**Kick-off: wind-up dancing toy robot**

A supplier of promotional gifts wants a small wind-up robot that dances on a desk. Its clients print their logo on it and hand it out at fairs and in shops. We need 500,000 a year.

**What it must do**
- Legs, arms and head all move, at one to three sways a second.
- One full wind gives at least 8 seconds of dancing on a smooth table, without a fall. It must also keep moving when held up in the hand.
- No battery. It may lie in a drawer for years before anyone winds it.
- A flat white print face at the front, at least 17 mm across. The rest is glossy, in the client's colour.

**Size and mass**
- Wherever the dance stops, it fits a pocket 90 mm high, 65 mm wide and 65 mm deep, key included.
- No more than 25 g.

**What it must survive**
- Children of three and over will play with it, so EN 71-1 applies.
- They will go on winding after it is full, and will force the key backward. Allow 0.06 N·m from a child's fingers.
- They will press the feet together and fold the arms. The limbs must come back by themselves and dance on.

**Who makes it**
A toy moulder that also works wire and spring strip. Two limits matter. Its strip and wire come only in steps of 0.1 mm. Assembly is by hand, with bench presses and screwdrivers; there is no gluing or welding station.

Please come back with a layout, the sizes that settle it, and a plain list of what still has to be tested.

The designer's answer:

**What eight seconds of dancing asks**

At two sways a second, 8 s is 16 sways. A child winds about five turns before losing patience. If the key shaft drove the dance directly, the toy would stop after 5 sways, or 2.5 s. The train must step up by at least 3.2, and by more because a spent spring stalls early.

The hand sets the other load case. At 0.06 N·m it is nearly ten times stronger than the mainspring chosen below. Limbs will also be pushed while the clockwork stands still, so a pushed limb should leave the drive, not fight it.

**One shaft from belly to back**

I put one fore-and-aft output shaft through the torso. In front it carries the print face, a white disc 20.4 mm across. Behind, it carries a double cam. The 9.4 mm eccentric, with 2 mm of throw, works a lever on each hip. The 5.6 mm eccentric, with 1.05 mm of throw, swings a flat rocker that moves arms and head.

The alternative is a crank with a rod to each leg. It needs no springs, but feet pressed together would then push straight back into the wheels. With a cam, the levers just lift off.

The layers behind the torso's back face (6.2 mm behind the seam) are the rocker at 6.4 to 8.2 mm, the levers at 8.5 to 10.5, the large cam at 8.4 to 11.2 and the key's loops from 12.4.

**Legs that stay on the cam**

Each leg is joined to its lever by a steel pin with a 1.7 mm square, which also fixes the angle between them. The cam swings each leg between 16 and 30 degrees of splay, one opening as the other closes. The toy stands on the inner edges of its soles, about 30 mm apart, and the torso rolls about 3.4 degrees each way.

On the table the soles grip and don't slide, so weight alone can't keep the levers on the cam. In the hand, a 2 g leg hanging about 10 mm to the side pulls the wrong way with 0.2 N·mm. A torsion spring of 0.3 mm wire on each hip gives an estimated 0.22 to 0.8 N·mm. The margin at the low end is thin.

**Arms and head from one rocker**

The rocker pivots 14.6 mm below the output shaft, so it leans atan(1.05/14.6) = 4.1 degrees each way. Its wings push the tails of the upper arms, which swing from 7 to 35 degrees outward. A link to each forearm folds the elbow as the arm comes in. A 0.2 mm wire spring keeps each tail on its wing, with 0.12 to 0.24 N·mm against an estimated 0.09 of friction and inertia. A hand can fold an arm without moving the rocker.

The head needs no spring. A 10.3 mm lever hangs from it into a notch in the rocker and rolls it 12 degrees each way.

**A mainspring from 0.1 mm strip**

The strip is 0.1 by 3 mm and about 390 mm long, in a 12 mm chamber. Wound solid, its coils bear 0.68% strain, so it gives 190,000 × 0.0068 × 3 × 0.1² / 6 = 6.5 N·mm. The next stock size, 0.2 mm, would halve the length that fits and at least halve the turns, so the train would have to gear up at least twice as far.

Two steps, 36:9 and 22:17, gear up by 5.2, so five turns give at most 26 sways. The ideal output torque is 6.5 / 5.2 = 1.25 N·mm. I count on 0.86 after friction, against an estimated peak need of 0.44.

Overwinding is caught in the chamber. The strip's outer end is a rolled eye lying in one of three notches. At an estimated 9 to 11 N·mm it slips on to the next.

**Keeping the tempo**

With no governor the spring would spend itself in a blur. Two more steps of 24:8 drive a six-tooth escape wheel, which throws a pallet to and fro 54 times per sway. The pallet is die-cast zinc. In acetal the same shape would have about a fifth of the inertia and would let the toy race.

**A motor that can be tested alone**

The wheels could run in bearings moulded into the torso. I give them their own acetal case instead, 16.8 by 28.8 by 10 mm, with a partition. The bearing centres then don't depend on the glossy shells, and a bad motor is found before it is built in. Ribs in the torso back crush against the case and hold it without play.

The wheels are acetal and nylon in turn, so that no two of a kind mesh. Their pivots have 0.1 mm of play; the limbs have 0.2 mm.

**Making half a million**

The torso, head, limbs, rocker, disc and key are injection-moulded ABS, which takes gloss and colour. Most need only a two-plate mould. The torso front needs a slide for the pin holes in its ears, the key one for its bore, and each leg two, for the square through the hip and the pocket in the sole. Shells carry 0.6 degrees of draft.

Shafts are cut from 1.5 mm wire and knurled. Pins are cold headed. The springs are coiled in the maker's own shop. The only bought parts are two 1.7 mm tapping screws, 5 and 4 mm long. There are no cables.

**Order on the bench**

1. Build the motor upward from its rear case half, grease it through the gaps in its sides, and test it.
2. Press it into the torso back, close the front and drive the crotch screw.
3. Close the head round the neck post.
4. Fit the rocker with its screw, then the cam and the disc.
5. Fit levers, legs and hip pins, then upper arms, links and forearms.
6. Press in the head lever, and last the key.

Everything except the two screws is pressed or pinned, so the toy can't be serviced. For a giveaway I accept that.

**Against the brief**

- **Pocket, 90 × 65 × 65 mm:** met. It is 81 mm high, 55 mm wide and 57 mm deep at the worst points of the dance.
- **Mass, 25 g:** 22 g by estimate; to be tested on first samples.
- **Print face, 17 mm:** met, with 19.7 mm flat inside the rounded rim.
- **The rest glossy, in the client's colour:** missed in small places. Pin and screw heads are nickel, and the limb springs are bare steel. Before release the buyer must answer a question: may the pins, screws and springs stay bare metal? The torso has no windows, since the pale motor case would show through them; only a gap of 0.4 mm is left round the shafts.
- **Legs, arms and head moving:** met by the linkage: each sway swings a leg 14 degrees, an upper arm 28 and the head 24.
- **One to three sways a second:** estimated at 2.4 falling to 1.3; to be tested.
- **8 seconds:** to be tested. I expect 10 s and some 19 sways. With dry wheels and more friction it falls to about 8 s, with nothing to spare; a pallet with more inertia would lengthen the run, and must be worked out.
- **No falls on a smooth table:** to be tested, since it depends on friction at the sole edges.
- **Moving in the hand:** to be tested, because of the thin spring margin at the hips. Before release those springs must be coiled with more preload.
- **No battery:** met.
- **Years in a drawer:** to be tested, as the limb springs stay loaded against ABS and the grease ages.
- **Overwinding:** to be tested; the slip torque depends on how well the eye is rolled.
- **Key forced backward at 0.06 N·m:** missed as drawn, and the main weak spot. The pawls drive in that direction and there is no clutch. If the dance is blocked with the spring full, the first wheel's teeth carry (60 + 6.5) / 5.4 = 12.3 N, or 12.3 / (1.95 × 0.3 × 0.33) = 64 MPa, about where acetal yields. The nylon pinion it drives takes the same force over the same width, so about as much stress, and the narrower nylon teeth of the next step see about 51 MPa; both are more than damp nylon bears. Near the ends of a sway the cams also act as toggles, and push a held limb harder than in the middle. Before release the key needs a clutch that slips on the arbor at 20 N·mm at most, which leaves the first wheel 64 × (20 + 11) / 66.5 = 29.8 MPa, its pinion about as much, and the next step's nylon teeth 51 × 31 / 66.5 = 23.8 MPa, even with the spring wound until its eye is about to slip. It must still wind past the eye's 11 N·mm and the pawls' drag, and its wear has to be tested. The pinion's root and the pawls' arms must be worked out at 31 N·mm before the slip torque is fixed.
- **Feet pressed together, arms folded:** the levers and tails lift off and the springs bring them back; to be tested over many cycles. Pulling the limbs outward does load the cam and the rocker; what pull they bear is still to be calculated.
- **EN 71-1:** to be tested. Most outer edges are rounded, but the rocker's are square. In moulded plastic they may stay so if they carry no burrs, which has to be checked on first samples. The key's holes are 3.7 mm.
- **Strip and wire in tenths, no glue or welding:** met, with 0.1 mm strip, wire of 0.2, 0.3, 1.5 and 2.5 mm, and only pressed, pinned or screwed joints.
- **500,000 a year:** not shown. Each toy has 49 pieces to put together by hand; bench time and mould cavities have to be planned before release.

design.py (build123d, millimetres) builds the pieces and their assembly, and ends with product, the parts list, where each made piece names the folder of its shop programs. Its other words: bodies: what moves as one, the first standing still; joins: how the copies of a body hold; joints: a tree, each at 0 in the pose drawn; loops: pins that close a linkage; couples: gears, screws, belts and cables; followers: pushed along until they touch; springs: their two ends; order: each copy with the way it comes from, and how far; show: about six seconds of the product at work; along: threaded on before the wire is fixed; pushed: stays until it is moved on; bends: pressed aside as the other moves; yearly: how many are made in a year; spec: the ratings, loads, sizes and flows of such a product; drives: what moves each axis. Part 1 of 2:

FILE: design.py
""".

A clockwork in the torso turns the belly disc in front and a double cam behind. The large cam works the lever of each
sprung leg; the small one swings a rocker, whose wings fold the sprung arms and whose notch rolls the head.
Torso frame: x to the robot's left, y to its back, z up from the table when it stands straight; y = 0 is the seam.
Pieces that turn about a fore-and-aft axis are drawn as seen from the front, with their own z forward from the seam.
"""

from math import acos, asin, atan2, cos, degrees, hypot, pi, radians, sin, tan

from build123d import *


# Fits
DRAFT = 1
SHELL_DRAFT = 0.6
PLAY = 0.2  # on the diameter of the limbs' pivots, and between the layers of the linkage
MOTOR_PLAY, PIVOT_LEAD = 0.1, 0.3  # on the diameter of the clockwork's pivots, and the lead-in of their holes
GRIP = 0.02  # interference of pegs and of plain wire; the crests of knurls stand about 0.08 larger
SQUARE_PLAY, SQUARE_GRIP = 0.04, 0.1  # across the flats of the hip pins: the sockets are clear, and only their ribs grip
SQUARE_RIB_SPAN, SQUARE_RIB_START = 1, 2  # two ribs on each flat, which begin past the thin hub of a lever
RIB_GRIP, RIB_D = 0.2, 0.4  # ribs in the pegs' sockets still grip where a socket comes out large
SOCKET_SLACK, SLOT_GRIP = 0.3, 0.06  # one socket of each pattern is round, and the others are slots that point at it
LIP_GRIP = 0.2
LEAD_IN = 0.25
EDGE = 0.35
SEAM_W, SEAM_H = 0.2, 0.06  # the line that the mould's parting leaves round fists and feet

# Torso
TORSO_W = 19.4
HALF_DEPTH = 6.2
TORSO_BOTTOM, TORSO_TOP = 35.4, 66.8
WALL = 1.1
SOCKET_FILL, PEG_FILL, FLOOR_R = 3.6, 2.3, 0.3  # the upper corners of the front and the back half
PEG_X, PEG_Z, PEG_D, PEG_L = 8, 65.1, 1.4, 2.5
SHAFT_CLEAR_D = 2.3
KEY_Z, OUTPUT_Z = 58.4, 48.2
HIP_X, HIP_Z = 7.4, 31.8
LUG_D, LUG_RISE, LUG_T = 8.2, 0.3, 1.2
REAR_LUG_D, REAR_LUG_T = 7, 1.6
CROTCH_Z, CROTCH_D, CROTCH_T = 33.6, 5.4, 1.2
PIVOT_D = 3.4
CHEST_BOSS_D, CHEST_BOSS_H = 9, 0.4
MOTOR_RIB_D, MOTOR_RIB_GRIP, MOTOR_RIB_Y = 0.9, 0.08, 1.6  # ribs in the back half, which the clockwork crushes as it is seated
MOTOR_RIB_X, MOTOR_RIB_Z, MOTOR_PAD_D = 4.5, (40, 58), 2
DIMPLE_D, DIMPLE_DEPTH = 1.8, 0.3  # in the floors, over the gates on the ends of the wheels' stubs

# Shoulder ears and link ears
SHOULDER_X, SHOULDER_Y = 14.4, -1
EYE_D = 4.4
TOP_EAR = (65.8, 67.3)
SHOULDER_TOP = 68.5
LOW_EAR = (60.1, 61.1)
LINK_EAR = (56, 58.2)
LINK_EAR_Y, LINK_EAR_D = -8.2, 4.6
TOP_EAR_ROOT_X, EAR_FRONT_Y = 7.6, -5
LEDGE, LEDGE_W = (64.2, 65.1), 0.6  # under the top ear: the two form a groove for the foot of the shoulder spring

# Head
HEAD_Z, HEAD_D = 74, 14.2
HEAD_WALL, LIP_T, LIP_H = 2.8, 1.2, 1.4
NECK_D = 3.6
NECK_EYE_D, NECK_EYE_L = 4.4, 4
NECK_SLOT_W = 8
AXLE_D, AXLE_SQUARE, AXLE_SQUARE_L, AXLE_SQUARE_PLAY, HEAD_BOSS_D = 2, 2.2, 2.6, 0.15, 4.8
HEAD_LEVER_L, HEAD_LEVER_W, HEAD_LEVER_Y = 10.3, 2, (6.7, 8.7)
HEAD_LEVER_BOSS_D, KNOB_D = 3.2, 2.6

# Legs, upright, from the hip axis: (y, z) of the front and the back edge at thigh, knee and ankle
LEG_FRONT = [(-4.4, -3.2), (-9.7, -13.1), (-2.6, -26.8)]
LEG_BACK = [(2.6, -3.2), (-1.3, -13.1), (6, -26.8)]
LEG_T, LEG_WALL, KNEE_R = 4, 1.6, 2.5
LEG_CELLS = [(-3.6, -7.4), (-8.4, -12.6), (-13.6, -18.8), (-19.8, -25)]
HIP_BOSS_D, HIP_BOSS_Y = 5.4, (-4.8, 3.2)
COLLAR_D, COLLAR_Y = 4.3, 4.4  # behind the boss: it carries the hip spring, and the lever's hub seats on its end
THIGH_STEP_Z, THIGH_STEP, THIGH_NOTCH = -6.2, 0.3, 0.6  # above it the thigh is set back in front, and on its inner side for the spring's hook
SOLE_Z, TOE_Y, HEEL_Y = -31.8, -17.2, 11.8
FOOT_W, FOOT_H, FOOT_R = 10.6, 6.4, 4.8
SOLE_POCKET_W, SOLE_POCKET_DEPTH = 4, 3.2
SPLAY = 23

# Arms
ARM_Z, ARM_LAYER = 63.4, 2.1
UPPER_L, UPPER_W, UPPER_DEEP_L = 15.6, 3.3, 9.6
EYE_STEP, EYE_STEP_L = 1.3, 2.6  # the shoulder eye lies lower than the bar, which leaves room for the spring
POST_D = 3.6
TAIL_L, TAIL_ROOT_W, TAIL_W, TAIL_BEND = 13, 2.4, 1.4, 12
TIP_L, TIP_W = 1.8, 1.8
KNUCKLE_L, KNUCKLE_D = 8.6, 2.6
TAIL_Z = ARM_Z - ARM_LAYER / 2
FORE_Z = ARM_Z - PLAY
FORE_L, FORE_W, FORE_DEEP, FORE_DEEP_L, FORE_SLIM = 15.3, 3, 3, 6.3, 1.4
CRANK_L, CRANK_BEND = 4.1, 20
PIN_FLOOR, PIN_VENT_D = 0.7, 0.9  # the elbow and crank pins are pressed home on pierced floors, which sets their end play
FIST_D, FIST_DROP, FIST_CORE_D = 8, 1.3, 2.6
FIST_CORE_DEPTH = 5.6
LINK_L, LINK_W, LINK_T, LINK_EYE_D, LINK_END, PADDLE_L = 10, 2.6, 1.5, 3.8, 14.5, 7.5
LINK_Z = LINK_EAR[1] + PLAY

# Shoulder springs: 0.12 to 0.24 N mm, against 0.09 of friction and inertia in the arm
SHOULDER_WIRE_D, SHOULDER_COIL_R, SHOULDER_TURNS, SHOULDER_PITCH = 0.2, 2.05, 3, 0.25
ARM_LEG_AT, ARM_LEG_L, SIDE_LEG_AT = -25, 3.6, 132  # where the legs leave the coil, on the arm and on the torso
SLACK_SWING = 62  # the arm's swing at which the spring would be slack
SPRING_SLOT_W, SPRING_BEND_R = 0.5, 0.6
SPRING_FOOT_L = 3  # the foot of a shoulder or hip spring lies so far along the torso that it can't slide past centre

# Hip springs: 0.22 to 0.8 N mm in the dance, against 0.2 from the weight of a hanging leg, so the levers stay on the cam
# while the toy is lifted to be wound. With the feet pressed together they give 1.4 N mm, at 680 MPa
HIP_WIRE_D, HIP_COIL_R, HIP_TURNS, HIP_PITCH = 0.3, 2.5, 2, 0.35
HOOK_LEG_AT, TANG_L, UNDER_LEG_AT = -45, 3, 68  # where the legs leave the coil, for the thigh and for the torso's underside
SLACK_SPLAY = 43  # the splay at which the spring would be slack

# Rocker, cam and leg levers
ROCKER_Y = (6.4, 8.2)
ROCKER_EYE_D = 5.6
WING_X, WING_TOP, WING_BOTTOM = 11.7, 67.8, 59
ROCKER_WAIST = [(3.2, 38), (4.9, 44.5), (5.2, 51.8)]
NOTCH_X, NOTCH_KNEE, NOTCH_BOTTOM = 3.7, 64.5, 62.1
ROCKER_WINDOW_Z, ROCKER_WINDOW_W, ROCKER_WINDOW_H = 56.9, 6.4, 6
SMALL_CAM_D, SMALL_THROW, SLOT_OVERRUN = 5.6, 1.05, 0.4
CAM_D, THROW, CAM_Y = 9.4, 2, (8.4, 11.2)
SMALL_CAM_Y = 6.6
LEVER_L, LEVER_W, LEVER_Y, LEVER_BOSS_D = 21.5, 3.4, (8.5, 10.5), 6.2
LEVER_BOSS_Y, LEVER_NECK_D, LEVER_BLEND_R = 7.4, 5, 3
LEVER_HUB_D = 3.6  # it runs in the rear lug

# Disc and key
DISC_D, DISC_T, DISC_Y, DISC_HUB_D = 20.4, 2, -12, 3.6
DISC_HUB_LEVEL = HALF_DEPTH + CHEST_BOSS_H + 2 * PLAY
KEY_Y, KEY_T, KEY_STEM_D, KEY_STEM_L = 12.4, 1.8, 3.4, 8.4
LOOP_Y, LOOP_Z, LOOP_D, LOOP_HOLE_D = 6.2, 4.8, 8.2, 3.7

# Pins, shafts and screws
ARM_PIN_D, ARM_PIN_L, SHOULDER_PIN_L = 1.5, 5, 8
HIP_PIN_D, HIP_PIN_L, HIP_JOURNAL_L, HIP_SQUARE = 2.5, 16, 1.6, 1.7  # round in the front lug, then square through leg and lever
HIP_HEAD_Y, HIP_PIN_POINT = -6.4, 0.6
ARM_HEAD_D, HIP_HEAD_D, PIN_HEAD_H = 3, 3.3, 0.7
SHAFT_D = 1.5
ARBOR_Y, OUTPUT_SHAFT_Y = (-4.9, 19.2), (-10.4, 10)
SCREW_D, SCREW_HEAD_D, SCREW_HEAD_H, SCREW_FLANGE_D = 1.7, 3.2, 1.4, 4.6
CROTCH_SCREW_L, ROCKER_SCREW_L = 5, 4
PILOT_D = 1.35

# Clockwork case; levels are measured forward from the seam
CASE_W, CASE_BOTTOM, CASE_TOP, CASE_TOP_R = 16.8, 36.7, 65.5, 6
CASE_HALF, CASE_WALL, PARTITION_T = 5, 0.9, 0.9
CASE_ROOM = CASE_HALF - CASE_WALL
CASE_PEGS, CASE_PEG_D, CASE_PEG_L, CASE_PAD = [(-6.8, 38.3), (6.8, 38.3), (-6.7, 61.5), (6.7, 61.5)], 1.2, 2, 3.2
CASE_GAP_Z, CASE_GAP_H, CASE_GAP_DEPTH = 46.5, 2.5, 3
END_PLAY = 0.1
LOW, HIGH = (0.35, 2.3), (2.85, 3.85)  # wheel levels before the partition
NEAR, FAR = (-2.2, -1.2), (-3.8, -2.65)  # and behind it
OUTPUT_WHEEL_T = 1.2
STUB_D, STUB_L, SPINDLE_D, THIN_SPINDLE_D = 1.2, 0.8, 2.2, 1.6
THRUST_D, THRUST_BOSS_D, THRUST_BOSS_H, PARTITION_HOLE_D = 5.2, 3, 0.4, 4.4  # the hubs' gates run clear of the plates

# Mainspring and ratchet
STRIP_T = 0.1
STRIP_W, COILS, COIL_PITCH = 3, 14, 0.22
SOLID_STRAIN = 0.0068  # the coils are formed so that all of them bear this when they are wound solid
CURL_TURNS = 1  # but the inner end is curled to hug the hub, which keeps the hook where the hub picks it up
HOOK_R, HOOK_L, HOOK_SLIT = 0.55, 1, 0.45
CHAMBER_D, CHAMBER_WALL, CHAMBER_WEB, SPRING_HUB_D = 12, 1.7, 4.3, 5.6
# The strip's last quarter turn is left nearly flat, and presses its rolled eye into a notch of the chamber. Once the coil is
# wound solid it draws the eye out, at 9 to 11 N mm, and on to the next notch: the spring can't be overwound
FREE_TAIL_R, EYE_R, EYE_ANGLE = 20, 0.45, 280
NOTCHES, NOTCH_DEPTH, NOTCH_L, NOTCH_RAMP = 3, 0.9, 1.1, 1.2
RATCHET_TEETH, RATCHET_ROOT_R, RATCHET_TIP_R, RATCHET_LEAD = 12, 4, 3.65, 0.5
PAWLS, PAWL_R, PAWL_T, PAWL_ARC, PAWL_HEAD_ARC, SPOKE_W, HUB_D, SPIGOT_D = 3, 3, 0.6, 112, 22, 1.2, 3.3, 2.8
PAWL_LEVELS, WEB_LEVEL = (0.2, 1.35), 1.5

# Train, (wheel, pinion) of each step: 1 to 5.2 from the arbor to the output, 1 to 9 on to the escape wheel. The teeth are deep,
# so that each step keeps a contact ratio of 1.1 or more with all the play of its pivots taken up
MODULE, PRESSURE_ANGLE, SHIFT, THINNING = 0.3, 20, 0.3, 0.03
WHEEL_TIP, PINION_TIP, ROOT_ROOM, ROOT_ROUND = 0.9, 1.25, 0.3, 0.35  # in modules
STEP_1, STEP_2, STEP_3, STEP_4 = (36, 9), (22, 17), (24, 8), (24, 8)
FOURTH_WAY, ESCAPE_WAY, PALLET_WAY = -135, -40, 43
ESCAPE_TEETH, ESCAPE_TIP_R, ESCAPE_ROOT_R, ESCAPE_LAND = 6, 3, 1.8, 0.25
PALLET_SPAN, PALLET_HUB_D, PALLET_LEVELS, PALLET_SWING = 7, 3.2, (-3.85, -2.65), 7.5
NOSE_R, NOSE_ANGLE, NOSE_D, ANCHOR_R = 3.2, 75, 1, (3.7, 4.5)  # about the escape wheel's centre

CAM_ANGLE = 0
WIND_TURNS = 5


def polar(r, angle, centre=(0, 0)):
    return centre[0] + r * cos(radians(angle)), centre[1] + r * sin(radians(angle))


def way(a, b):
    return degrees(atan2(b[1] - a[1], b[0] - a[0]))


def meet(a, ra, b, rb):
    """The point ra from a and rb from b, to the right of the line from a to b."""
    d = hypot(b[0] - a[0], b[1] - a[1])
    return polar(ra, way(a, b) - degrees(acos((d * d + ra * ra - rb * rb) / (2 * d * ra))), a)


def centres(step):
    return MODULE * sum(step) / 2


ARBOR_AT, OUTPUT_AT = (0, KEY_Z), (0, OUTPUT_Z)
SECOND_AT = meet(OUTPUT_AT, centres(STEP_2), ARBOR_AT, centres(STEP_1))
FOURTH_AT = polar(centres(STEP_3), FOURTH_WAY, OUTPUT_AT)
ESCAPE_AT = polar(centres(STEP_4), ESCAPE_WAY, FOURTH_AT)
PALLET_AT = polar(PALLET_SPAN, PALLET_WAY, ESCAPE_AT)
HIPS = [(HIP_X, HIP_Z), (-HIP_X, HIP_Z)]
UNDERSIDE = TORSO_BOTTOM - HIP_Z - (HALF_DEPTH + COLLAR_Y) * tan(radians(SHELL_DRAFT))  # above the hip axis, before the rear lug
COIL_R = SPRING_HUB_D / 2 + STRIP_T / 2 + 0.02
COIL_OUTER_R = COIL_R + COILS * COIL_PITCH


# Shared features

def level(z):
    return Plane.XY.offset(z)


def across(y):
    """The plane at y as seen from the front; its normal points forward."""
    return Plane.XZ.offset(-y)


def round_bar(d, z0, z1, lead=(0, 0)):
    """A cylinder on the z axis, with a chamfer at its lower and upper end."""
    r = d / 2
    corners = [(0, z0), (r - lead[0], z0), (r, z0 + lead[0]), (r, z1 - lead[1]), (r - lead[1], z1), (0, z1)]
    with BuildPart(mode=Mode.PRIVATE) as bar:
        with BuildSketch(Plane.XZ):
            Polygon(*dict.fromkeys(corners), align=None)
        revolve(axis=Axis.Z)
    return bar.part


def bore(d, depth, lead=LEAD_IN):
    """The room of a hole that goes down from z = 0, with a lead-in at its mouth."""
    r = d / 2
    with BuildPart(mode=Mode.PRIVATE) as room:
        with BuildSketch(Plane.XZ):
            Polygon((0, 0), (0, -depth), (r, -depth), (r, -lead), (r + lead, 0), align=None)
        revolve(axis=Axis.Z)
    return room.part


def socket(peg_d, depth, slotted=False):
    """The room of a hole that goes down from z = 0, with ribs that a round peg crushes; a slotted one leaves the peg free along x."""
    with BuildPart(mode=Mode.PRIVATE) as room:
        with BuildSketch():
            if slotted:
                SlotCenterToCenter(SOCKET_SLACK, peg_d - SLOT_GRIP)
            else:
                Circle((peg_d - GRIP) / 2)
            with PolarLocations((peg_d - RIB_GRIP + RIB_D) / 2, 2 if slotted else 3, start_angle=90):
                Circle(RIB_D / 2, mode=Mode.SUBTRACT)
        extrude(amount=-depth)
    return room.part


def square_bore(depth):
    """The room for the square of a hip pin, going down from z = 0, with a lead-in at its mouth and ribs that the pin crushes."""
    size = HIP_SQUARE + SQUARE_PLAY
    with BuildPart(mode=Mode.PRIVATE) as room:
        with BuildSketch():
            Rectangle(size, size)
        extrude(amount=-depth)
        with BuildSketch():
            Rectangle(HIP_SQUARE + PLAY, HIP_SQUARE + PLAY)
        extrude(amount=-LEAD_IN, taper=30)
        with BuildSketch(level(-SQUARE_RIB_START)):
            with PolarLocations((HIP_SQUARE - SQUARE_GRIP + RIB_D) / 2, 4):
                with GridLocations(0, SQUARE_RIB_SPAN, 1, 2):
                    Circle(RIB_D / 2)
        extrude(amount=SQUARE_RIB_START - depth, mode=Mode.SUBTRACT)
    return room.part


def teeth(count, pinion=False):
    """An involute outline with a tooth on +x. Pinions are shifted out and wheels in by as much."""
    shift = SHIFT if pinion else -SHIFT
    pitch, alpha = MODULE * count / 2, radians(PRESSURE_ANGLE)
    base = pitch * cos(alpha)
    above, below = (PINION_TIP, WHEEL_TIP) if pinion else (WHEEL_TIP, PINION_TIP)
    tip, root = pitch + MODULE * above, pitch - MODULE * (below + ROOT_ROOM)
    thick = MODULE * (pi / 2 + 2 * shift * tan(alpha)) - THINNING

    def half(r):
        roll = acos(min(base / r, 1))
        return degrees(thick / (2 * pitch) + tan(alpha) - alpha - tan(roll) + roll)

    knee = root + MODULE * ROOT_ROUND
    foot = max(base, knee)
    radii = [foot, (foot + tip) / 2, tip]
    with BuildSketch(mode=Mode.PRIVATE) as outline:
        with BuildLine():
            for k in range(count):
                middle, following = 360 * k / count, 360 * (k + 1) / count
                ThreePointArc(*[polar(r, middle - half(r)) for r in radii])
                Line(polar(tip, middle - half(tip)), polar(tip, middle + half(tip)))
                ThreePointArc(*[polar(r, middle + half(r)) for r in reversed(radii)])
                sides = middle + half(foot), following - half(foot)
                ThreePointArc(polar(knee, sides[0]), polar(root, sum(sides) / 2), polar(knee, sides[1]))
                if foot > knee:
                    for angle in sides:
                        Line(polar(knee, angle), polar(foot, angle))
        make_face()
    return outline.sketch


def toothed(count, levels, pinion=False):
    with BuildPart(mode=Mode.PRIVATE) as gear:
        with BuildSketch(level(levels[0])):
            add(teeth(count, pinion))
        extrude(amount=levels[1] - levels[0])
    return gear.part


def spindle(z0, z1, collar=None):
    """A moulded axle between two plates, with a stub into each, and between these levels a collar that bears on them."""
    with BuildPart(mode=Mode.PRIVATE) as axle:
        add(round_bar(STUB_D, z0 - STUB_L, z1 + STUB_L, (0.15, 0.15)))
        add(round_bar(SPINDLE_D, *(collar or (z0 + END_PLAY, z1 - END_PLAY))))
    return axle.part


def wire_spring(path, d):
    with BuildPart(mode=Mode.PRIVATE) as spring:
        with BuildSketch(Plane(path @ 0, z_dir=path % 0)):
            Circle(d / 2)
        sweep(path=path)
    return spring.part


# Torso

def shell(side):
    """Half of the torso's box, still solid; side is -1 for the front and 1 for the back."""
    lean = HALF_DEPTH * tan(radians(SHELL_DRAFT))
    height, middle = TORSO_TOP - TORSO_BOTTOM, (TORSO_TOP + TORSO_BOTTOM) / 2
    with BuildPart(mode=Mode.PRIVATE) as box:
        with BuildSketch(across(0)):
            with Locations((0, middle)):
                Rectangle(TORSO_W, height)
        with BuildSketch(across(side * HALF_DEPTH)):
            with Locations((0, middle - lean)):  # the underside is drafted toward the seam, like the lugs on it
                Rectangle(TORSO_W - 2 * lean, height)
        loft(ruled=True)
        fillet([edge for edge in box.edges() if edge.center().Z > middle - 1 and abs(edge.center().Y) > 1], EDGE)
    return box.part


def motor_room(side, corner_fill):
    with BuildPart(mode=Mode.PRIVATE) as room:
        with BuildSketch(across(0)) as outline:
            with Locations((0, (TORSO_TOP + TORSO_BOTTOM) / 2)):
                Rectangle(TORSO_W - 2 * WALL, TORSO_TOP - TORSO_BOTTOM - 2 * WALL)
            chamfer(outline.vertices().group_by(Axis.Y)[-1], corner_fill)
        extrude(amount=-side * (HALF_DEPTH - WALL), taper=SHELL_DRAFT)
        fillet(room.edges().group_by(Axis((0, 0, 0), (0, side, 0)))[-1], FLOOR_R)
    return room.part


def motor_rib():
    """Pointed at z = 0, and as steep as the clockwork's case."""
    r, length = MOTOR_RIB_D / 2, HALF_DEPTH - WALL / 2 - MOTOR_RIB_Y
    with BuildPart(mode=Mode.PRIVATE) as rib:
        with BuildSketch(Plane.XZ):
            Polygon((0, 0), (r - PIVOT_LEAD, 0), (r, 2 * PIVOT_LEAD), (r + length * tan(radians(SHELL_DRAFT)), length), (0, length), align=None)
        revolve(axis=Axis.Z)
    return rib.part


def ear(root, eye_y, eye_d, heights):
    """A plate from the torso's left side out to an eye, thickest at the eye's centre, where the mould parts."""
    (z0, z1), reach = heights, 10
    lean = reach * tan(radians(SHELL_DRAFT))
    with BuildPart(mode=Mode.PRIVATE) as plate:
        with BuildSketch(level(z0 - 1)):
            Polygon(*root, align=None)
            with Locations((SHOULDER_X, eye_y)):
                Circle(eye_d / 2)
        extrude(amount=z1 - z0 + 2)
        with BuildSketch(Plane.YZ):
            Polygon((eye_y - reach, z0 + lean), (eye_y, z0), (eye_y + reach, z0 + lean),
                    (eye_y + reach, z1 - lean), (eye_y, z1), (eye_y - reach, z1 - lean), align=None)
        extrude(amount=2 * SHOULDER_X, mode=Mode.INTERSECT)
    return plate.part


def ears():
    """The left side's two shoulder ears and its link ear."""
    inside, eye_front = TORSO_W / 2 - WALL / 2, (SHOULDER_X + 0.5, SHOULDER_Y - 1.8)
    with BuildPart(mode=Mode.PRIVATE) as side:
        add(ear([(TOP_EAR_ROOT_X, 0), (TOP_EAR_ROOT_X, EAR_FRONT_Y), (inside + 0.5, EAR_FRONT_Y), eye_front, (SHOULDER_X, 0)], SHOULDER_Y, EYE_D, TOP_EAR))
        # The top ear ramps up from the torso's top
        with BuildSketch(across(0)):
            with Locations(Pos(TOP_EAR_ROOT_X, TORSO_TOP - SEAM_H) * Rot(0, 0, 40)):
                Rectangle(EYE_D, EYE_D, align=(Align.CENTER, Align.MIN))
        extrude(amount=HALF_DEPTH, taper=-SHELL_DRAFT, mode=Mode.SUBTRACT)
        with BuildSketch(across(SHOULDER_Y)):
            with Locations((TORSO_W / 2, sum(LEDGE) / 2)):
                Rectangle(2 * LEDGE_W, LEDGE[1] - LEDGE[0])
        extrude(amount=SHOULDER_Y - EAR_FRONT_Y, taper=SHELL_DRAFT)
        add(ear([(inside, 0), (inside, EAR_FRONT_Y), eye_front, (SHOULDER_X, 0)], SHOULDER_Y, EYE_D, LOW_EAR))
        add(ear([(inside, 0), (inside, -5.6), (SHOULDER_X - 0.5, LINK_EAR_Y - 0.9), (SHOULDER_X + 0.5, LINK_EAR_Y + 1.8), (inside + 0.8, 0)],
                LINK_EAR_Y, LINK_EAR_D, LINK_EAR))
        with Locations((SHOULDER_X, SHOULDER_Y, 0)):
            add(round_bar(EYE_D, TOP_EAR[0] + 0.5, SHOULDER_TOP, (0, LEAD_IN)))
            add(round_bar(ARM_PIN_D + PLAY, LOW_EAR[0] - 1, LOW_EAR[1] + 1), mode=Mode.SUBTRACT)
        with Locations(Pos(SHOULDER_X, SHOULDER_Y, TOP_EAR[0]) * Rot(180, 0, 0)):
            add(bore(ARM_PIN_D - GRIP, SHOULDER_TOP - TOP_EAR[0], lead=0.1), mode=Mode.SUBTRACT)
        with Locations((SHOULDER_X, LINK_EAR_Y, 0)):
            add(round_bar(ARM_PIN_D + PLAY, LINK_EAR[0] - 1, LINK_EAR[1] + 1), mode=Mode.SUBTRACT)
    return side.part


def make_torso_front():
    with BuildPart() as front:
        add(shell(-1))
        # The strip before the crotch lug is drafted toward the front
        with BuildSketch(Plane.YZ):
            Polygon((-HALF_DEPTH, TORSO_BOTTOM - 1), (0, TORSO_BOTTOM - 1), (0, TORSO_BOTTOM),
                    (-HALF_DEPTH, TORSO_BOTTOM + HALF_DEPTH * tan(radians(SHELL_DRAFT))), align=None)
        extrude(amount=CROTCH_D / 2, both=True, mode=Mode.SUBTRACT)
        # Hip lugs and crotch lug
        with BuildSketch(across(-HALF_DEPTH)):
            with Locations(*[(x, z + LUG_RISE) for x, z in HIPS]):
                Circle(LUG_D / 2)
        extrude(amount=-LUG_T)
        with BuildSketch(across(0)):
            with Locations((0, CROTCH_Z)):
                Circle(CROTCH_D / 2)
        extrude(amount=CROTCH_T)
        with BuildSketch(across(-HALF_DEPTH)):
            with Locations(OUTPUT_AT):
                Circle(CHEST_BOSS_D / 2)
        extrude(amount=CHEST_BOSS_H, taper=45)
        left = ears()
        add([left, mirror(left, Plane.YZ, mode=Mode.PRIVATE)])
        # Neck post, whose eye lies inside the head; its foot clears the back half
        with Locations((0, SHOULDER_Y, 0)):
            add(round_bar(NECK_D, TORSO_TOP - WALL / 2, HEAD_Z))
        with BuildSketch(across(SHOULDER_Y)):
            with Locations((0, HEAD_Z)):
                Circle(NECK_EYE_D / 2)
        extrude(amount=NECK_EYE_L / 2, both=True)
        with Locations((0, 0, TORSO_TOP + 0.1)):
            Box(2 * NECK_D, NECK_D, 2, align=(Align.CENTER, Align.MIN, Align.MAX), mode=Mode.SUBTRACT)
        add(motor_room(-1, SOCKET_FILL), mode=Mode.SUBTRACT)
        with BuildSketch(across(WALL - HALF_DEPTH)):
            with Locations(SECOND_AT):
                Circle(DIMPLE_D / 2)
        extrude(amount=DIMPLE_DEPTH, taper=30, mode=Mode.SUBTRACT)
        # Holes
        with BuildSketch(across(HALF_DEPTH)):
            with Locations(*HIPS):
                Circle((HIP_PIN_D + PLAY) / 2)
            with Locations((0, CROTCH_Z)):
                Circle((SCREW_D + PLAY) / 2)
            with Locations(OUTPUT_AT):
                Circle(SHAFT_CLEAR_D / 2)
            with Locations((0, HEAD_Z)):
                Circle((AXLE_D + PLAY) / 2)
        extrude(amount=3 * HALF_DEPTH, mode=Mode.SUBTRACT)
        for x in (PEG_X, -PEG_X):
            with Locations(Pos(x, 0, PEG_Z) * Rot(-90, 0, 0)):
                add(socket(PEG_D, PEG_L + 1.2, slotted=x < 0), mode=Mode.SUBTRACT)
    return front.part


def make_torso_back():
    with BuildPart() as back:
        add(shell(1))
        # Hip lugs, and the crotch boss that takes a screw at each end
        with BuildSketch(across(HALF_DEPTH)):
            with Locations(*[(x, z + 2 * LUG_RISE) for x, z in HIPS]):
                Circle(REAR_LUG_D / 2)
        extrude(amount=REAR_LUG_T)
        with BuildSketch(across(HALF_DEPTH)):
            with Locations((0, CROTCH_Z)):
                Circle(CROTCH_D / 2)
        extrude(amount=HALF_DEPTH, taper=DRAFT)
        # The rocker's pivot
        with Locations(Pos(0, 0, CROTCH_Z) * Rot(-90, 0, 0)):
            add(round_bar(PIVOT_D, HALF_DEPTH, ROCKER_Y[1] + PLAY, (0, 0.15)))
        add(motor_room(1, PEG_FILL), mode=Mode.SUBTRACT)
        with BuildSketch(across(HALF_DEPTH - WALL)):
            with Locations(FOURTH_AT, ESCAPE_AT):
                Circle(DIMPLE_D / 2)
        extrude(amount=-DIMPLE_DEPTH, taper=30, mode=Mode.SUBTRACT)
        # The clockwork is pressed between seven ribs and down on four pads
        inset = MOTOR_RIB_D / 2 - MOTOR_RIB_GRIP
        ribs = [(s * (CASE_W / 2 + inset), z) for s in (1, -1) for z in MOTOR_RIB_Z]
        ribs += [(MOTOR_RIB_X, CASE_BOTTOM - inset), (-MOTOR_RIB_X, CASE_BOTTOM - inset), (0, CASE_TOP + inset)]
        with Locations(*[Pos(x, MOTOR_RIB_Y, z) * Rot(-90, 0, 0) for x, z in ribs]):
            add(motor_rib())
        with BuildSketch(across(CASE_HALF)):
            with Locations(*CASE_PEGS):
                Circle(MOTOR_PAD_D / 2)
        extrude(amount=-WALL / 2)
        with Locations(*[Pos(x, 0, PEG_Z) * Rot(90, 0, 0) for x in (PEG_X, -PEG_X)]):
            add(round_bar(PEG_D, 0, PEG_L, (0, LEAD_IN)))
        # Holes
        with BuildSketch(across(2 * HALF_DEPTH)):
            with Locations(*HIPS):
                Circle((LEVER_HUB_D + PLAY) / 2)
            with Locations((0, CROTCH_Z)):
                Circle(PILOT_D / 2)
            with Locations(OUTPUT_AT, ARBOR_AT):
                Circle(SHAFT_CLEAR_D / 2)
        extrude(amount=2 * HALF_DEPTH, mode=Mode.SUBTRACT)
    return back.part


# Head, about its centre

def head_half():
    """A hollow half ball above z = 0, with the boss that lies against the neck's eye."""
    with BuildPart(mode=Mode.PRIVATE) as half:
        Sphere(HEAD_D / 2, arc_size1=0, align=None)
        Sphere(HEAD_D / 2 - HEAD_WALL, mode=Mode.SUBTRACT)
        with BuildSketch(level(NECK_EYE_L / 2 + PLAY)):
            Circle(HEAD_BOSS_D / 2)
        extrude(amount=HEAD_D / 2 - NECK_EYE_L / 2 - HEAD_WALL + PLAY, taper=-DRAFT)
    return half.part


def neck_slot():
    """The opening in which the neck post swings."""
    with BuildPart(mode=Mode.PRIVATE) as slot:
        with BuildSketch(Plane.XZ.offset(HEAD_BOSS_D / 2 + 0.5)):
            RectangleRounded(NECK_SLOT_W, NECK_D + 2 * PLAY, 1.2)
        extrude(amount=HEAD_D / 2)
    return slot.part


def make_head_front():
    with BuildPart() as head:
        add(head_half())
        with Locations(Rot(180, 0, 0)):
            add(bore(2 * (HEAD_D / 2 - HEAD_WALL + LIP_T) - LIP_GRIP, LIP_H + 0.2, lead=0.1), mode=Mode.SUBTRACT)
        with Locations(Pos(0, 0, NECK_EYE_L / 2 + PLAY) * Rot(180, 0, 0)):
            add(socket(AXLE_D, HEAD_D / 2 - HEAD_WALL - NECK_EYE_L / 2), mode=Mode.SUBTRACT)
        add(neck_slot(), mode=Mode.SUBTRACT)
    return head.part


def make_head_back():
    with BuildPart() as head:
        with Locations(Rot(0, 180, 0)):
            add(head_half())
        add(round_bar(2 * (HEAD_D / 2 - HEAD_WALL + LIP_T), 0, LIP_H, (0, 0.15)))
        add(round_bar(HEAD_D - 2 * HEAD_WALL, 0, LIP_H), mode=Mode.SUBTRACT)
        add(socket(AXLE_D, HEAD_D / 2), mode=Mode.SUBTRACT)
        with BuildSketch(level(-HEAD_D / 2)):
            Rectangle(AXLE_SQUARE + AXLE_SQUARE_PLAY, AXLE_SQUARE + AXLE_SQUARE_PLAY)
        extrude(amount=AXLE_SQUARE_L + PLAY, mode=Mode.SUBTRACT)
        add(neck_slot(), mode=Mode.SUBTRACT)
    return head.part


def make_head_lever():
    """Hangs behind the head. Its square drives the back half; its axle runs in the neck's eye and holds the front half."""
    near, far = (SHOULDER_Y - y for y in HEAD_LEVER_Y)
    with BuildPart() as lever:
        with BuildSketch(level(near)):
            Circle(HEAD_LEVER_BOSS_D / 2)
            Rectangle(HEAD_LEVER_W, HEAD_LEVER_L, align=(Align.CENTER, Align.MAX))
            with Locations((0, -HEAD_LEVER_L)):
                Circle(KNOB_D / 2)
        extrude(amount=far - near)
        fillet(lever.edges().group_by(Axis.Z)[0], EDGE)
        add(round_bar(HEAD_LEVER_BOSS_D, near, -HEAD_D / 2))
        with BuildSketch(level(-HEAD_D / 2)):
            Rectangle(AXLE_SQUARE, AXLE_SQUARE)
        extrude(amount=AXLE_SQUARE_L)
        chamfer(lever.edges().group_by(Axis.Z)[-1], 0.15)
        add(round_bar(AXLE_D, -HEAD_D / 2, HEAD_D / 2 - HEAD_WALL - PLAY, (0, LEAD_IN)))
    return lever.part


# Legs, about the hip axis, with +x outward

def foot():
    """Half round on a leaning skirt, with domed ends, and cored out from the sole."""
    centre, length = (0, FOOT_H - FOOT_R), HEEL_Y - TOE_Y - FOOT_W
    skirt = hypot(FOOT_W / 2, centre[1])
    x, z = polar(FOOT_R, degrees(acos(FOOT_R / skirt) - asin(centre[1] / skirt)), centre)
    with BuildPart(mode=Mode.PRIVATE) as dome:
        with BuildSketch(Plane.XZ):
            with BuildLine():
                Polyline((0, FOOT_H), (0, 0), (FOOT_W / 2, 0), (x, z))
                RadiusArc((x, z), (0, FOOT_H), -FOOT_R)
            make_face()
        revolve(axis=Axis.Z, revolution_arc=180)
    with BuildPart(mode=Mode.PRIVATE) as shoe:
        with BuildSketch(Plane.XZ):
            with BuildLine():
                Polyline((-x, z), (-FOOT_W / 2, 0), (FOOT_W / 2, 0), (x, z))
                ThreePointArc((x, z), (0, FOOT_H), (-x, z))
            make_face()
        extrude(amount=length / 2, both=True)
        with PolarLocations(length / 2, 2, start_angle=90):
            add(dome.part, rotation=(0, 0, -90))
        with BuildSketch(Plane.YZ):
            with BuildLine():
                Polyline((0, 0), (length / 2 + FOOT_W / 2 + SEAM_H, 0), (length / 2 + x + SEAM_H, z))
                RadiusArc((length / 2 + x + SEAM_H, z), (length / 2, FOOT_H + SEAM_H), -FOOT_R - SEAM_H)
                Line((length / 2, FOOT_H + SEAM_H), (0, FOOT_H + SEAM_H))
                mirror(about=Plane.YZ)
            make_face()
        extrude(amount=SEAM_W / 2, both=True)
        with BuildSketch():
            SlotCenterToCenter(length, SOLE_POCKET_W, rotation=90)
        extrude(amount=SOLE_POCKET_DEPTH, taper=5, mode=Mode.SUBTRACT)
    return shoe.part


def edge_at(edge, z):
    """The y of a leg's front or back edge at height z."""
    (y0, z0), (y1, z1) = edge[:2] if z > edge[1][1] else edge[1:]
    return y0 + (y1 - y0) * (z - z0) / (z1 - z0)


def make_left_leg():
    with BuildPart() as leg:
        with BuildSketch(Plane.YZ) as outline:
            Polygon((LEG_FRONT[0][0], 0), *LEG_FRONT, *reversed(LEG_BACK), (LEG_BACK[0][0], 0), align=None)
            fillet([v for v in outline.vertices() if abs(v.Y - LEG_FRONT[1][1]) < 0.1], KNEE_R)
        extrude(amount=LEG_T / 2, both=True, taper=DRAFT)
        fillet(leg.edges().group_by(Axis.X)[-1], EDGE)
        # The inner side is cored out between cross ribs
        with BuildSketch(Plane.YZ.offset(-LEG_T / 2)):
            for top, bottom in LEG_CELLS:
                Polygon((edge_at(LEG_FRONT, top) + LEG_WALL, top), (edge_at(LEG_FRONT, bottom) + LEG_WALL, bottom),
                        (edge_at(LEG_BACK, bottom) - LEG_WALL, bottom), (edge_at(LEG_BACK, top) - LEG_WALL, top), align=None)
        extrude(amount=LEG_T - LEG_WALL, taper=DRAFT, mode=Mode.SUBTRACT)
        # The top of the thigh is set back in front and on the inner side
        with BuildSketch(Plane.YZ):
            step = edge_at(LEG_FRONT, THIGH_STEP_Z)
            Polygon((step - 1, THIGH_STEP_Z), (step + THIGH_STEP, THIGH_STEP_Z), (LEG_FRONT[0][0] + THIGH_STEP, LEG_FRONT[0][1]),
                    (LEG_FRONT[0][0] + THIGH_STEP, 0), (step - 1, 0), align=None)
        extrude(amount=LEG_T, both=True, mode=Mode.SUBTRACT)
        with Locations((THIGH_NOTCH - LEG_T / 2, 0, THIGH_STEP_Z)):
            Box(LEG_T, FOOT_W + LEG_T, -THIGH_STEP_Z, align=(Align.MAX, Align.CENTER, Align.MIN), mode=Mode.SUBTRACT)
        with Locations((0, (TOE_Y + HEEL_Y) / 2, SOLE_Z)):
            add(foot())
        with Locations(Rot(-90, 0, 0)):
            add(round_bar(HIP_BOSS_D, *HIP_BOSS_Y, (LEAD_IN, LEAD_IN)))
            add(round_bar(COLLAR_D, HIP_BOSS_Y[1], COLLAR_Y, (0, END_PLAY)))
        with Locations(Pos(0, HIP_BOSS_Y[0], 0) * Rot(90, 0, 0)):
            add(square_bore(COLLAR_Y - HIP_BOSS_Y[0]), mode=Mode.SUBTRACT)
    return leg.part


def make_right_leg():
    with BuildPart() as leg:
        add(mirror(make_left_leg(), Plane.YZ, mode=Mode.PRIVATE))
    return leg.part


def hip_spring_angle(side):
    return 360 * HIP_TURNS + UNDER_LEG_AT - HOOK_LEG_AT - splay(side, CAM_ANGLE)


def hip_spring_path(side):
    """As on the left, about the hip axis: from the tang on the thigh's inner side, back along the coil, and out to a foot under the torso."""
    turn, r = hip_spring_angle(side), HIP_WIRE_D / 2
    coil = Helix(HIP_PITCH, HIP_PITCH * turn / 360, HIP_COIL_R, (0, 0, HIP_BOSS_Y[1] + r), mode=Mode.PRIVATE).edge()
    coil = coil.rotate(Axis.Z, UNDER_LEG_AT - turn).mirror(Plane.XY)
    hook_l = (polar(HIP_COIL_R, HOOK_LEG_AT)[0] + LEG_T / 2 - THIGH_NOTCH + r) / sin(radians(-HOOK_LEG_AT))
    hook = coil @ 0 - coil % 0 * hook_l
    heel = coil @ 1 + coil % 1 * ((UNDERSIDE - r - (coil @ 1).Y) / (coil % 1).Y)
    with BuildLine(mode=Mode.PRIVATE) as path:
        FilletPolyline(hook + (0, 0, TANG_L), hook, coil @ 0, radius=SPRING_BEND_R)
        add(coil)
        FilletPolyline(coil @ 1, heel, heel - (SPRING_FOOT_L, 0, 0), radius=SPRING_BEND_R)
    return path.wire()


def make_left_hip_spring():
    return wire_spring(hip_spring_path(1), HIP_WIRE_D)


def make_right_hip_spring():
    with BuildPart() as spring:
        add(mirror(wire_spring(hip_spring_path(-1), HIP_WIRE_D), Plane.YZ, mode=Mode.PRIVATE))
    return spring.part


# Arms, about their pivots, pointing to -y

def make_left_upper_arm():
    with BuildPart() as arm:
        # Lower layer, which runs back as the tail; its knuckle lies against the rocker's wing
        with BuildSketch(level(-ARM_LAYER)):
            Circle(EYE_D / 2)
            Rectangle(UPPER_W, UPPER_DEEP_L, align=(Align.CENTER, Align.MAX))
            tail = [(TAIL_ROOT_W / 2, 0), (TAIL_W / 2, KNUCKLE_L), (TAIL_W / 2, TAIL_L - TIP_L), (TIP_W / 2, TAIL_L - TIP_L + 0.4), (TIP_W / 2, TAIL_L)]
            Polygon(*tail, *[(-x, y) for x, y in reversed(tail)], rotation=-TAIL_BEND, align=None)
            with Locations(polar(KNUCKLE_L, 90 - TAIL_BEND)):
                Circle(KNUCKLE_D / 2)
        extrude(amount=ARM_LAYER)
        fillet(arm.edges().group_by(Axis.Z)[0], LEAD_IN)
        # Upper layer, from shoulder to elbow
        with BuildSketch():
            Rectangle(UPPER_W, UPPER_L, align=(Align.CENTER, Align.MAX))
            with Locations((0, 0), (0, -UPPER_L)):
                Circle(EYE_D / 2)
        extrude(amount=ARM_LAYER)
        fillet(arm.edges().group_by(Axis.Z)[-1], EDGE)
        # The shoulder spring is pushed over a post on the lowered eye, with its lower leg in a slot of the bar
        with BuildSketch(level(ARM_LAYER)):
            Rectangle(2 * EYE_STEP_L, 2 * EYE_STEP_L)
            with PolarLocations(SHOULDER_COIL_R + SHOULDER_WIRE_D / 2, 1, start_angle=ARM_LEG_AT):
                Rectangle(SPRING_SLOT_W, ARM_LEG_L + PLAY, align=(Align.MAX, Align.MAX))
        extrude(amount=-EYE_STEP, mode=Mode.SUBTRACT)
        add(round_bar(POST_D, 0, ARM_LAYER, (0, 0.15)))
        with Locations(Pos(0, 0, -ARM_LAYER) * Rot(180, 0, 0), Pos(0, -UPPER_L, ARM_LAYER)):
            add(bore(ARM_PIN_D + PLAY, 2 * ARM_LAYER), mode=Mode.SUBTRACT)
    return arm.part


def make_right_upper_arm():
    with BuildPart() as arm:
        add(mirror(make_left_upper_arm(), Plane.YZ, mode=Mode.PRIVATE))
    return arm.part


def shoulder_spring_angle(side):
    return 360 * SHOULDER_TURNS + SIDE_LEG_AT - ARM_LEG_AT - shoulder_swing(side, CAM_ANGLE)


def shoulder_spring_path(side):
    """As on the left, about the shoulder axis: from the slot in the arm, up the coil, and out to a foot in the groove on the torso's side."""
    turn, r = shoulder_spring_angle(side), SHOULDER_WIRE_D / 2
    coil = Helix(SHOULDER_PITCH, SHOULDER_PITCH * turn / 360, SHOULDER_COIL_R, (0, 0, ARM_LAYER - EYE_STEP + 2 * r), mode=Mode.PRIVATE).edge()
    coil = coil.rotate(Axis.Z, SIDE_LEG_AT - turn)
    wall = TORSO_W / 2 + (EAR_FRONT_Y + SPRING_FOOT_L) * tan(radians(SHELL_DRAFT)) - SHOULDER_X
    heel = coil @ 1 + coil % 1 * ((wall + r - (coil @ 1).X) / (coil % 1).X)
    with BuildLine(mode=Mode.PRIVATE) as path:
        Line(coil @ 0 - coil % 0 * ARM_LEG_L, coil @ 0)
        add(coil)
        FilletPolyline(coil @ 1, heel, heel - (0, SPRING_FOOT_L, 0), radius=SPRING_BEND_R)
    return path.wire()


def make_left_shoulder_spring():
    return wire_spring(shoulder_spring_path(1), SHOULDER_WIRE_D)


def make_right_shoulder_spring():
    with BuildPart() as spring:
        add(mirror(wire_spring(shoulder_spring_path(-1), SHOULDER_WIRE_D), Plane.YZ, mode=Mode.PRIVATE))
    return spring.part


def make_left_forearm():
    crank, step = polar(CRANK_L, 90 - CRANK_BEND), -EYE_D / 2 - 2 * PLAY
    drop = FIST_DROP / FORE_L
    with BuildPart() as arm:
        with BuildSketch(level(-FIST_DROP)):
            Rectangle(FORE_W, FORE_L, align=(Align.CENTER, Align.MAX))
            Rectangle(FORE_W, CRANK_L, rotation=-CRANK_BEND, align=(Align.CENTER, Align.MIN))
            with Locations((0, 0), crank):
                Circle(EYE_D / 2)
        extrude(amount=2 * FORE_DEEP, both=True)
        # Side view: low under the upper arm's eye, then a bar that falls toward the fist
        with BuildSketch(Plane.YZ):
            Polygon((2 * CRANK_L, 0), (step, 0), (step, ARM_LAYER), (-FORE_L, ARM_LAYER - FIST_DROP), (-FORE_L, -FORE_SLIM - FIST_DROP),
                    (-FORE_DEEP_L - 0.3, -FORE_SLIM - drop * FORE_DEEP_L), (-FORE_DEEP_L, -FORE_DEEP), (2 * CRANK_L, -FORE_DEEP), align=None)
        extrude(amount=2 * CRANK_L, both=True, mode=Mode.INTERSECT)
        fillet(arm.faces().sort_by(Axis.Z)[-1].edges().filter_by(lambda edge: edge.length > FORE_W + 1), EDGE)
        fillet(arm.edges().group_by(Axis.Z)[0], LEAD_IN)
        with Locations((0, -FORE_L, -FIST_DROP)):
            Sphere(FIST_D / 2, rotation=(0, 0, 90))
            Cylinder(FIST_D / 2 + SEAM_H, SEAM_W, rotation=(0, 0, 90))
        with BuildSketch(level(FIST_D / 2 - FIST_DROP)):
            with Locations((0, -FORE_L)):
                Circle(FIST_CORE_D / 2)
        extrude(amount=-FIST_CORE_DEPTH, taper=2 * DRAFT, mode=Mode.SUBTRACT)
        with Locations(Pos(0, 0, 0), Pos(*crank, -FORE_DEEP) * Rot(180, 0, 0)):
            add(bore(ARM_PIN_D - GRIP, FORE_DEEP - PIN_FLOOR), mode=Mode.SUBTRACT)
            add(round_bar(PIN_VENT_D, -FORE_DEEP, 0), mode=Mode.SUBTRACT)
    return arm.part


def make_right_forearm():
    with BuildPart() as arm:
        add(mirror(make_left_forearm(), Plane.YZ, mode=Mode.PRIVATE))
    return arm.part


def make_arm_link():
    """Along +x, from its pin in the link ear to the paddle under the forearm's crank."""
    with BuildPart() as link:
        with BuildSketch() as outline:
            Circle(LINK_EYE_D / 2)
            Rectangle(LINK_L, LINK_W, align=(Align.MIN, Align.CENTER))
            with Locations((LINK_END - PADDLE_L / 2, 0)):
                SlotOverall(PADDLE_L, EYE_D)
            fillet([v for v in outline.vertices() if abs(abs(v.Y) - LINK_W / 2) < 0.01], 1.5)
        extrude(amount=LINK_T)
        fillet(link.edges().group_by(Axis.Z)[0] + link.edges().group_by(Axis.Z)[-1], EDGE)
        add(round_bar(ARM_PIN_D - GRIP, 0, LINK_T), mode=Mode.SUBTRACT)
        with Locations((LINK_L, 0)):
            add(round_bar(ARM_PIN_D + PLAY, 0, LINK_T), mode=Mode.SUBTRACT)
    return link.part


# Linkage on the back

def make_rocker():
    """About its pivot at the crotch."""
    slot_x = (KNOB_D + PLAY) / 2
    left = [(ROCKER_EYE_D / 2, CROTCH_Z), *ROCKER_WAIST, (WING_X, WING_BOTTOM), (WING_X, WING_TOP),
            (NOTCH_X, WING_TOP), (slot_x, NOTCH_KNEE), (slot_x, NOTCH_BOTTOM)]
    with BuildPart() as rocker:
        with BuildSketch(level(-ROCKER_Y[0])) as outline:
            Polygon(*[(x, z - CROTCH_Z) for x, z in left], *[(-x, z - CROTCH_Z) for x, z in reversed(left)], align=None)
            fillet([v for v in outline.vertices() if v.Y > 1 and abs(abs(v.X) - slot_x) > 0.1], 1.5)
            fillet([v for v in outline.vertices() if abs(abs(v.X) - slot_x) < 0.01], EDGE)
            Circle(ROCKER_EYE_D / 2)
            with Locations((0, OUTPUT_Z - CROTCH_Z)):
                SlotCenterToCenter(2 * (SMALL_THROW + SLOT_OVERRUN), SMALL_CAM_D + PLAY, rotation=90, mode=Mode.SUBTRACT)
            with Locations((0, ROCKER_WINDOW_Z - CROTCH_Z)):
                RectangleRounded(ROCKER_WINDOW_W, ROCKER_WINDOW_H, 1.5, mode=Mode.SUBTRACT)
            Circle((PIVOT_D + PLAY) / 2, mode=Mode.SUBTRACT)
        extrude(amount=ROCKER_Y[0] - ROCKER_Y[1])
    return rocker.part


def make_cam():
    """Two eccentrics that lean to +x: the small one for the rocker, the large one for the legs."""
    with BuildPart() as cam:
        with Locations((THROW, 0)):
            add(round_bar(CAM_D, -CAM_Y[1], -CAM_Y[0]))
        fillet(cam.edges().sort_by(Axis.Z)[0], CAM_Y[1] - LEVER_Y[1])
        with Locations((SMALL_THROW, 0)):
            add(round_bar(SMALL_CAM_D, -CAM_Y[0], -SMALL_CAM_Y, (0, LEAD_IN)))
        with Locations((0, 0, -SMALL_CAM_Y)):
            add(bore(SHAFT_D - GRIP, OUTPUT_SHAFT_Y[1] - SMALL_CAM_Y), mode=Mode.SUBTRACT)
    return cam.part


def make_left_lever():
    """Stands up from the hip pin, with the cam on its -x side. Its square is turned so that the leg stands at its splay."""
    with BuildPart() as lever:
        with BuildSketch(level(-LEVER_Y[0])) as outline:
            Circle(LEVER_BOSS_D / 2)
            with Locations((0, (LEVER_L - LEVER_W / 2) / 2)):
                SlotCenterToCenter(LEVER_L - LEVER_W / 2, LEVER_W, rotation=90)
            fillet([v for v in outline.vertices() if 1 < v.Y < LEVER_BOSS_D], LEVER_BLEND_R)
        extrude(amount=LEVER_Y[0] - LEVER_Y[1])
        fillet(lever.edges().group_by(Axis.Z)[0], EDGE)
        # Boss, neck, and the hub that reaches through the rear lug to the leg
        add(round_bar(LEVER_BOSS_D, -LEVER_Y[0], -LEVER_BOSS_Y, (0, LEAD_IN)))
        add(round_bar(LEVER_NECK_D, -LEVER_BOSS_Y, -HALF_DEPTH - PLAY))
        add(round_bar(LEVER_HUB_D, -HALF_DEPTH - PLAY, -COLLAR_Y, (0, 0.15)))
        with Locations(Pos(0, 0, -COLLAR_Y) * Rot(0, 0, SPLAY - lever_lean(1, 0, 0))):
            add(square_bore(HIP_HEAD_Y + HIP_PIN_L - COLLAR_Y), mode=Mode.SUBTRACT)
    return lever.part


def make_right_lever():
    with BuildPart() as lever:
        add(mirror(make_left_lever(), Plane.YZ, mode=Mode.PRIVATE))
    return lever.part


def make_disc():
    with BuildPart() as disc:
        add(round_bar(DISC_D, -DISC_Y - DISC_T, -DISC_Y))
        fillet(disc.edges().sort_by(Axis.Z)[-1], EDGE)
        with BuildSketch(level(DISC_HUB_LEVEL)):
            Circle(DISC_HUB_D / 2)
        extrude(amount=-DISC_Y - DISC_T / 2 - DISC_HUB_LEVEL, taper=-DRAFT)
        with Locations(Pos(0, 0, DISC_HUB_LEVEL) * Rot(180, 0, 0)):
            add(bore(SHAFT_D - GRIP, -OUTPUT_SHAFT_Y[0] - DISC_HUB_LEVEL), mode=Mode.SUBTRACT)
    return disc.part

def make_key():
    """Its stem runs along +y from the origin."""
    with BuildPart() as key:
        with BuildSketch(Plane.YZ):
            with BuildLine():
                crest = polar(LOOP_D / 2, 105, (LOOP_Y, LOOP_Z))
                waist = polar(LOOP_D / 2, -60, (LOOP_Y, LOOP_Z))
                ThreePointArc(waist, (LOOP_Y + LOOP_D / 2, LOOP_Z), crest)
                TangentArc(crest, (0, LOOP_Z), tangent=polar(1, 195))
                mirror(about=Plane.XZ)
                Line(waist, (waist[0], -waist[1]))
                Line((0, LOOP_Z), (0, -LOOP_Z))
            make_face()
            with Locations((LOOP_Y, LOOP_Z), (LOOP_Y, -LOOP_Z)):
                Circle(LOOP_HOLE_D / 2, mode=Mode.SUBTRACT)
        extrude(amount=KEY_T / 2, both=True)
        fillet(key.edges().group_by(Axis.X)[0] + key.edges().group_by(Axis.X)[-1], EDGE)
        with BuildSketch() as stem:
            with Locations((0, -PLAY)):
                Rectangle(KEY_STEM_D / 2, KEY_STEM_L + PLAY, align=(Align.MIN, Align.MIN))
            fillet(stem.vertices().group_by(Axis.Y)[-1].sort_by(Axis.X)[-1], 1.2)
        revolve(axis=Axis.Y)
        with Locations(Pos(0, -PLAY, 0) * Rot(90, 0, 0)):
            add(bore(SHAFT_D - GRIP, ARBOR_Y[1] - KEY_Y + PLAY), mode=Mode.SUBTRACT)
    return key.part


# Clockwork

def case_outline():
    with BuildSketch(mode=Mode.PRIVATE) as outline:
        with Locations((0, (CASE_TOP + CASE_BOTTOM) / 2)):
            Rectangle(CASE_W, CASE_TOP - CASE_BOTTOM)
        fillet(outline.vertices().group_by(Axis.Y)[-1], CASE_TOP_R)
    return outline.sketch


def case_room(top):
    """The inside of the case up to this height, with a pad for a peg in each lower corner."""
    wall = CASE_WALL + 0.05
    with BuildSketch(mode=Mode.PRIVATE) as room:
        with Locations((0, CASE_BOTTOM + wall)):
            Rectangle(CASE_W - 2 * wall, top - CASE_BOTTOM - wall, align=(Align.CENTER, Align.MIN))
        with Locations(*CASE_PEGS[:2]):
            Rectangle(CASE_PAD, CASE_PAD, mode=Mode.SUBTRACT)
        fillet(room.vertices().sort_by_distance((*ESCAPE_AT, 0))[0], CASE_PAD / 2)  # the pallet swings past this pad
    return room.sketch


def pivot_holes(stubs, shafts=()):
    """The rooms of bearings that go down from z = 0 through a plate, each with a lead-in."""
    with BuildPart(mode=Mode.PRIVATE) as holes:
        for d, places in [(STUB_D, stubs), (SHAFT_D, shafts)]:
            for place in places:
                with Locations(place):
                    add(bore(d + MOTOR_PLAY, CASE_WALL, PIVOT_LEAD))
    return holes.part


def peg_sockets(depth):
    """The rooms for the case's pegs, going up from z = 0."""
    with BuildPart(mode=Mode.PRIVATE) as rooms:
        for peg in CASE_PEGS:
            with Locations(Pos(*peg) * Rot(0, 0, way(CASE_PEGS[0], peg)) * Rot(180, 0, 0)):
                add(socket(CASE_PEG_D, depth, slotted=peg != CASE_PEGS[0]))
    return rooms.part


def make_case_front():
    with BuildPart() as case:
        extrude(case_outline(), amount=CASE_HALF, taper=SHELL_DRAFT)
        chamfer(case.edges().group_by(Axis.Z)[-1], PIVOT_LEAD)
        with BuildSketch():
            add(case_room(KEY_Z))
            with Locations(ARBOR_AT):
                Circle(CHAMBER_D / 2 + END_PLAY)
        extrude(amount=CASE_ROOM, taper=SHELL_DRAFT, mode=Mode.SUBTRACT)
        fillet(case.edges().filter_by_position(Axis.Z, CASE_ROOM - 0.01, CASE_ROOM + 0.01), FLOOR_R / 2)
        add(mirror(pivot_holes([SECOND_AT, FOURTH_AT], [OUTPUT_AT]), level(CASE_ROOM / 2), mode=Mode.PRIVATE), mode=Mode.SUBTRACT)
        with Locations(Pos(*ARBOR_AT, CASE_ROOM - THRUST_BOSS_H) * Rot(180, 0, 0)):
            add(round_bar(THRUST_BOSS_D, -THRUST_BOSS_H, 0))
            add(bore(SHAFT_D + MOTOR_PLAY, CASE_WALL + THRUST_BOSS_H, PIVOT_LEAD), mode=Mode.SUBTRACT)
        # A gap in each side for the grease
        with BuildSketch(Plane.YZ):
            with Locations((CASE_GAP_Z, 0)):
                Trapezoid(CASE_GAP_H, CASE_GAP_DEPTH, 90 - 3, align=(Align.CENTER, Align.MIN))
        extrude(amount=CASE_W, both=True, mode=Mode.SUBTRACT)
        add(peg_sockets(CASE_PEG_L + 0.9), mode=Mode.SUBTRACT)
    return case.part


def make_case_back():
    depth, wall_r = CASE_ROOM - PARTITION_T, CHAMBER_D / 2
    with BuildPart() as case:
        with BuildSketch(level(-PARTITION_T)):
            add(case_outline())
        extrude(amount=PARTITION_T - CASE_HALF, taper=SHELL_DRAFT)
        chamfer(case.edges().group_by(Axis.Z)[0], PIVOT_LEAD)
        # Room for the governor
        with BuildSketch(level(-PARTITION_T)):
            add(case_room(KEY_Z - CHAMBER_WEB))
            with Locations(ARBOR_AT):
                Circle(wall_r + CHAMBER_WALL, mode=Mode.SUBTRACT)
        extrude(amount=-depth, taper=SHELL_DRAFT, mode=Mode.SUBTRACT)
        fillet(case.edges().filter_by_position(Axis.Z, -CASE_ROOM - 0.01, -CASE_ROOM + 0.01), FLOOR_R / 2)
        # Spring chamber; each notch has a square face that holds the strip's eye, and a ramp that leads the eye in
        catch = EYE_R + STRIP_T
        with BuildSketch(level(-PARTITION_T)):
            with Locations(ARBOR_AT):
                Circle(wall_r)
                with PolarLocations(wall_r, NOTCHES):
                    Polygon((-1, catch), (-1, catch - NOTCH_L - 2 * NOTCH_RAMP), (NOTCH_DEPTH, catch - NOTCH_L), (NOTCH_DEPTH, catch), align=None)
        extrude(amount=-depth, taper=SHELL_DRAFT, mode=Mode.SUBTRACT)
        with Locations((0, 0, -CASE_ROOM)):
            add(pivot_holes([FOURTH_AT, ESCAPE_AT, PALLET_AT], [ARBOR_AT, OUTPUT_AT]), mode=Mode.SUBTRACT)
        with Locations(*CASE_PEGS):
            add(round_bar(CASE_PEG_D, -PARTITION_T, CASE_PEG_L, (0, PIVOT_LEAD)))
    return case.part


def make_partition():
    """It is pressed on the case's pegs, so that its bearings keep their places."""
    with BuildPart() as plate:
        with BuildSketch():
            add(case_outline())
            with Locations(ARBOR_AT, OUTPUT_AT):
                Circle(PARTITION_HOLE_D / 2, mode=Mode.SUBTRACT)
        extrude(amount=-PARTITION_T)
        add(pivot_holes([SECOND_AT]), mode=Mode.SUBTRACT)
        add(mirror(pivot_holes([ESCAPE_AT, PALLET_AT]), level(-PARTITION_T / 2), mode=Mode.PRIVATE), mode=Mode.SUBTRACT)
        with Locations(Pos(*FOURTH_AT, -PARTITION_T) * Rot(180, 0, 0)):
            add(bore(MODULE * (STEP_3[1] + 4), PARTITION_T, PIVOT_LEAD), mode=Mode.SUBTRACT)
        with Locations((0, 0, -PARTITION_T)):
            add(peg_sockets(PARTITION_T), mode=Mode.SUBTRACT)
    return plate.part


def coil_radii():
    return [COIL_R + (k + 0.5) * COIL_PITCH / 2 for k in range(2 * COILS)]


def make_mainspring():
    """A strip that winds outward clockwise, from a hook in the hub to a rolled eye in a notch of the chamber."""
    start = (COIL_R - 2 * HOOK_R, -HOOK_L)
    with BuildPart() as spring:
        with BuildLine():
            strip = Line(start, (start[0], 0))
            for radius, angle in [*[(r, -180) for r in (HOOK_R, *coil_radii())], (EYE_R, EYE_ANGLE)]:
                strip = JernArc(strip @ 1, strip % 1, radius, angle)
        with BuildSketch(across(start[1])):
            with Locations((start[0], 0)):
                Rectangle(STRIP_T, STRIP_W)
        sweep()
    return spring.part


def make_spring_hub():
    """The hook lies over a finger and down a slit. Turned backward, the hub lets it ride out along the flat, and picks it up again in winding."""
    finger = HOOK_R - STRIP_T
    with BuildPart() as hub:
        with BuildSketch(level(END_PLAY - CASE_ROOM)):
            Circle(SPRING_HUB_D / 2)
            with Locations((COIL_R - HOOK_R - finger - HOOK_SLIT, 0)):
                Rectangle(SPRING_HUB_D, SPRING_HUB_D, align=(Align.MIN, Align.MIN), mode=Mode.SUBTRACT)
                Rectangle(HOOK_SLIT, HOOK_L + PLAY, align=(Align.MIN, Align.MAX), mode=Mode.SUBTRACT)
            with Locations((COIL_R - HOOK_R, 0)):
                Circle(finger)
        extrude(amount=CASE_ROOM - PARTITION_T - 2 * END_PLAY)
        with Locations((0, 0, -PARTITION_T - END_PLAY)):
            add(bore(SHAFT_D - GRIP, CASE_ROOM), mode=Mode.SUBTRACT)
    return hub.part
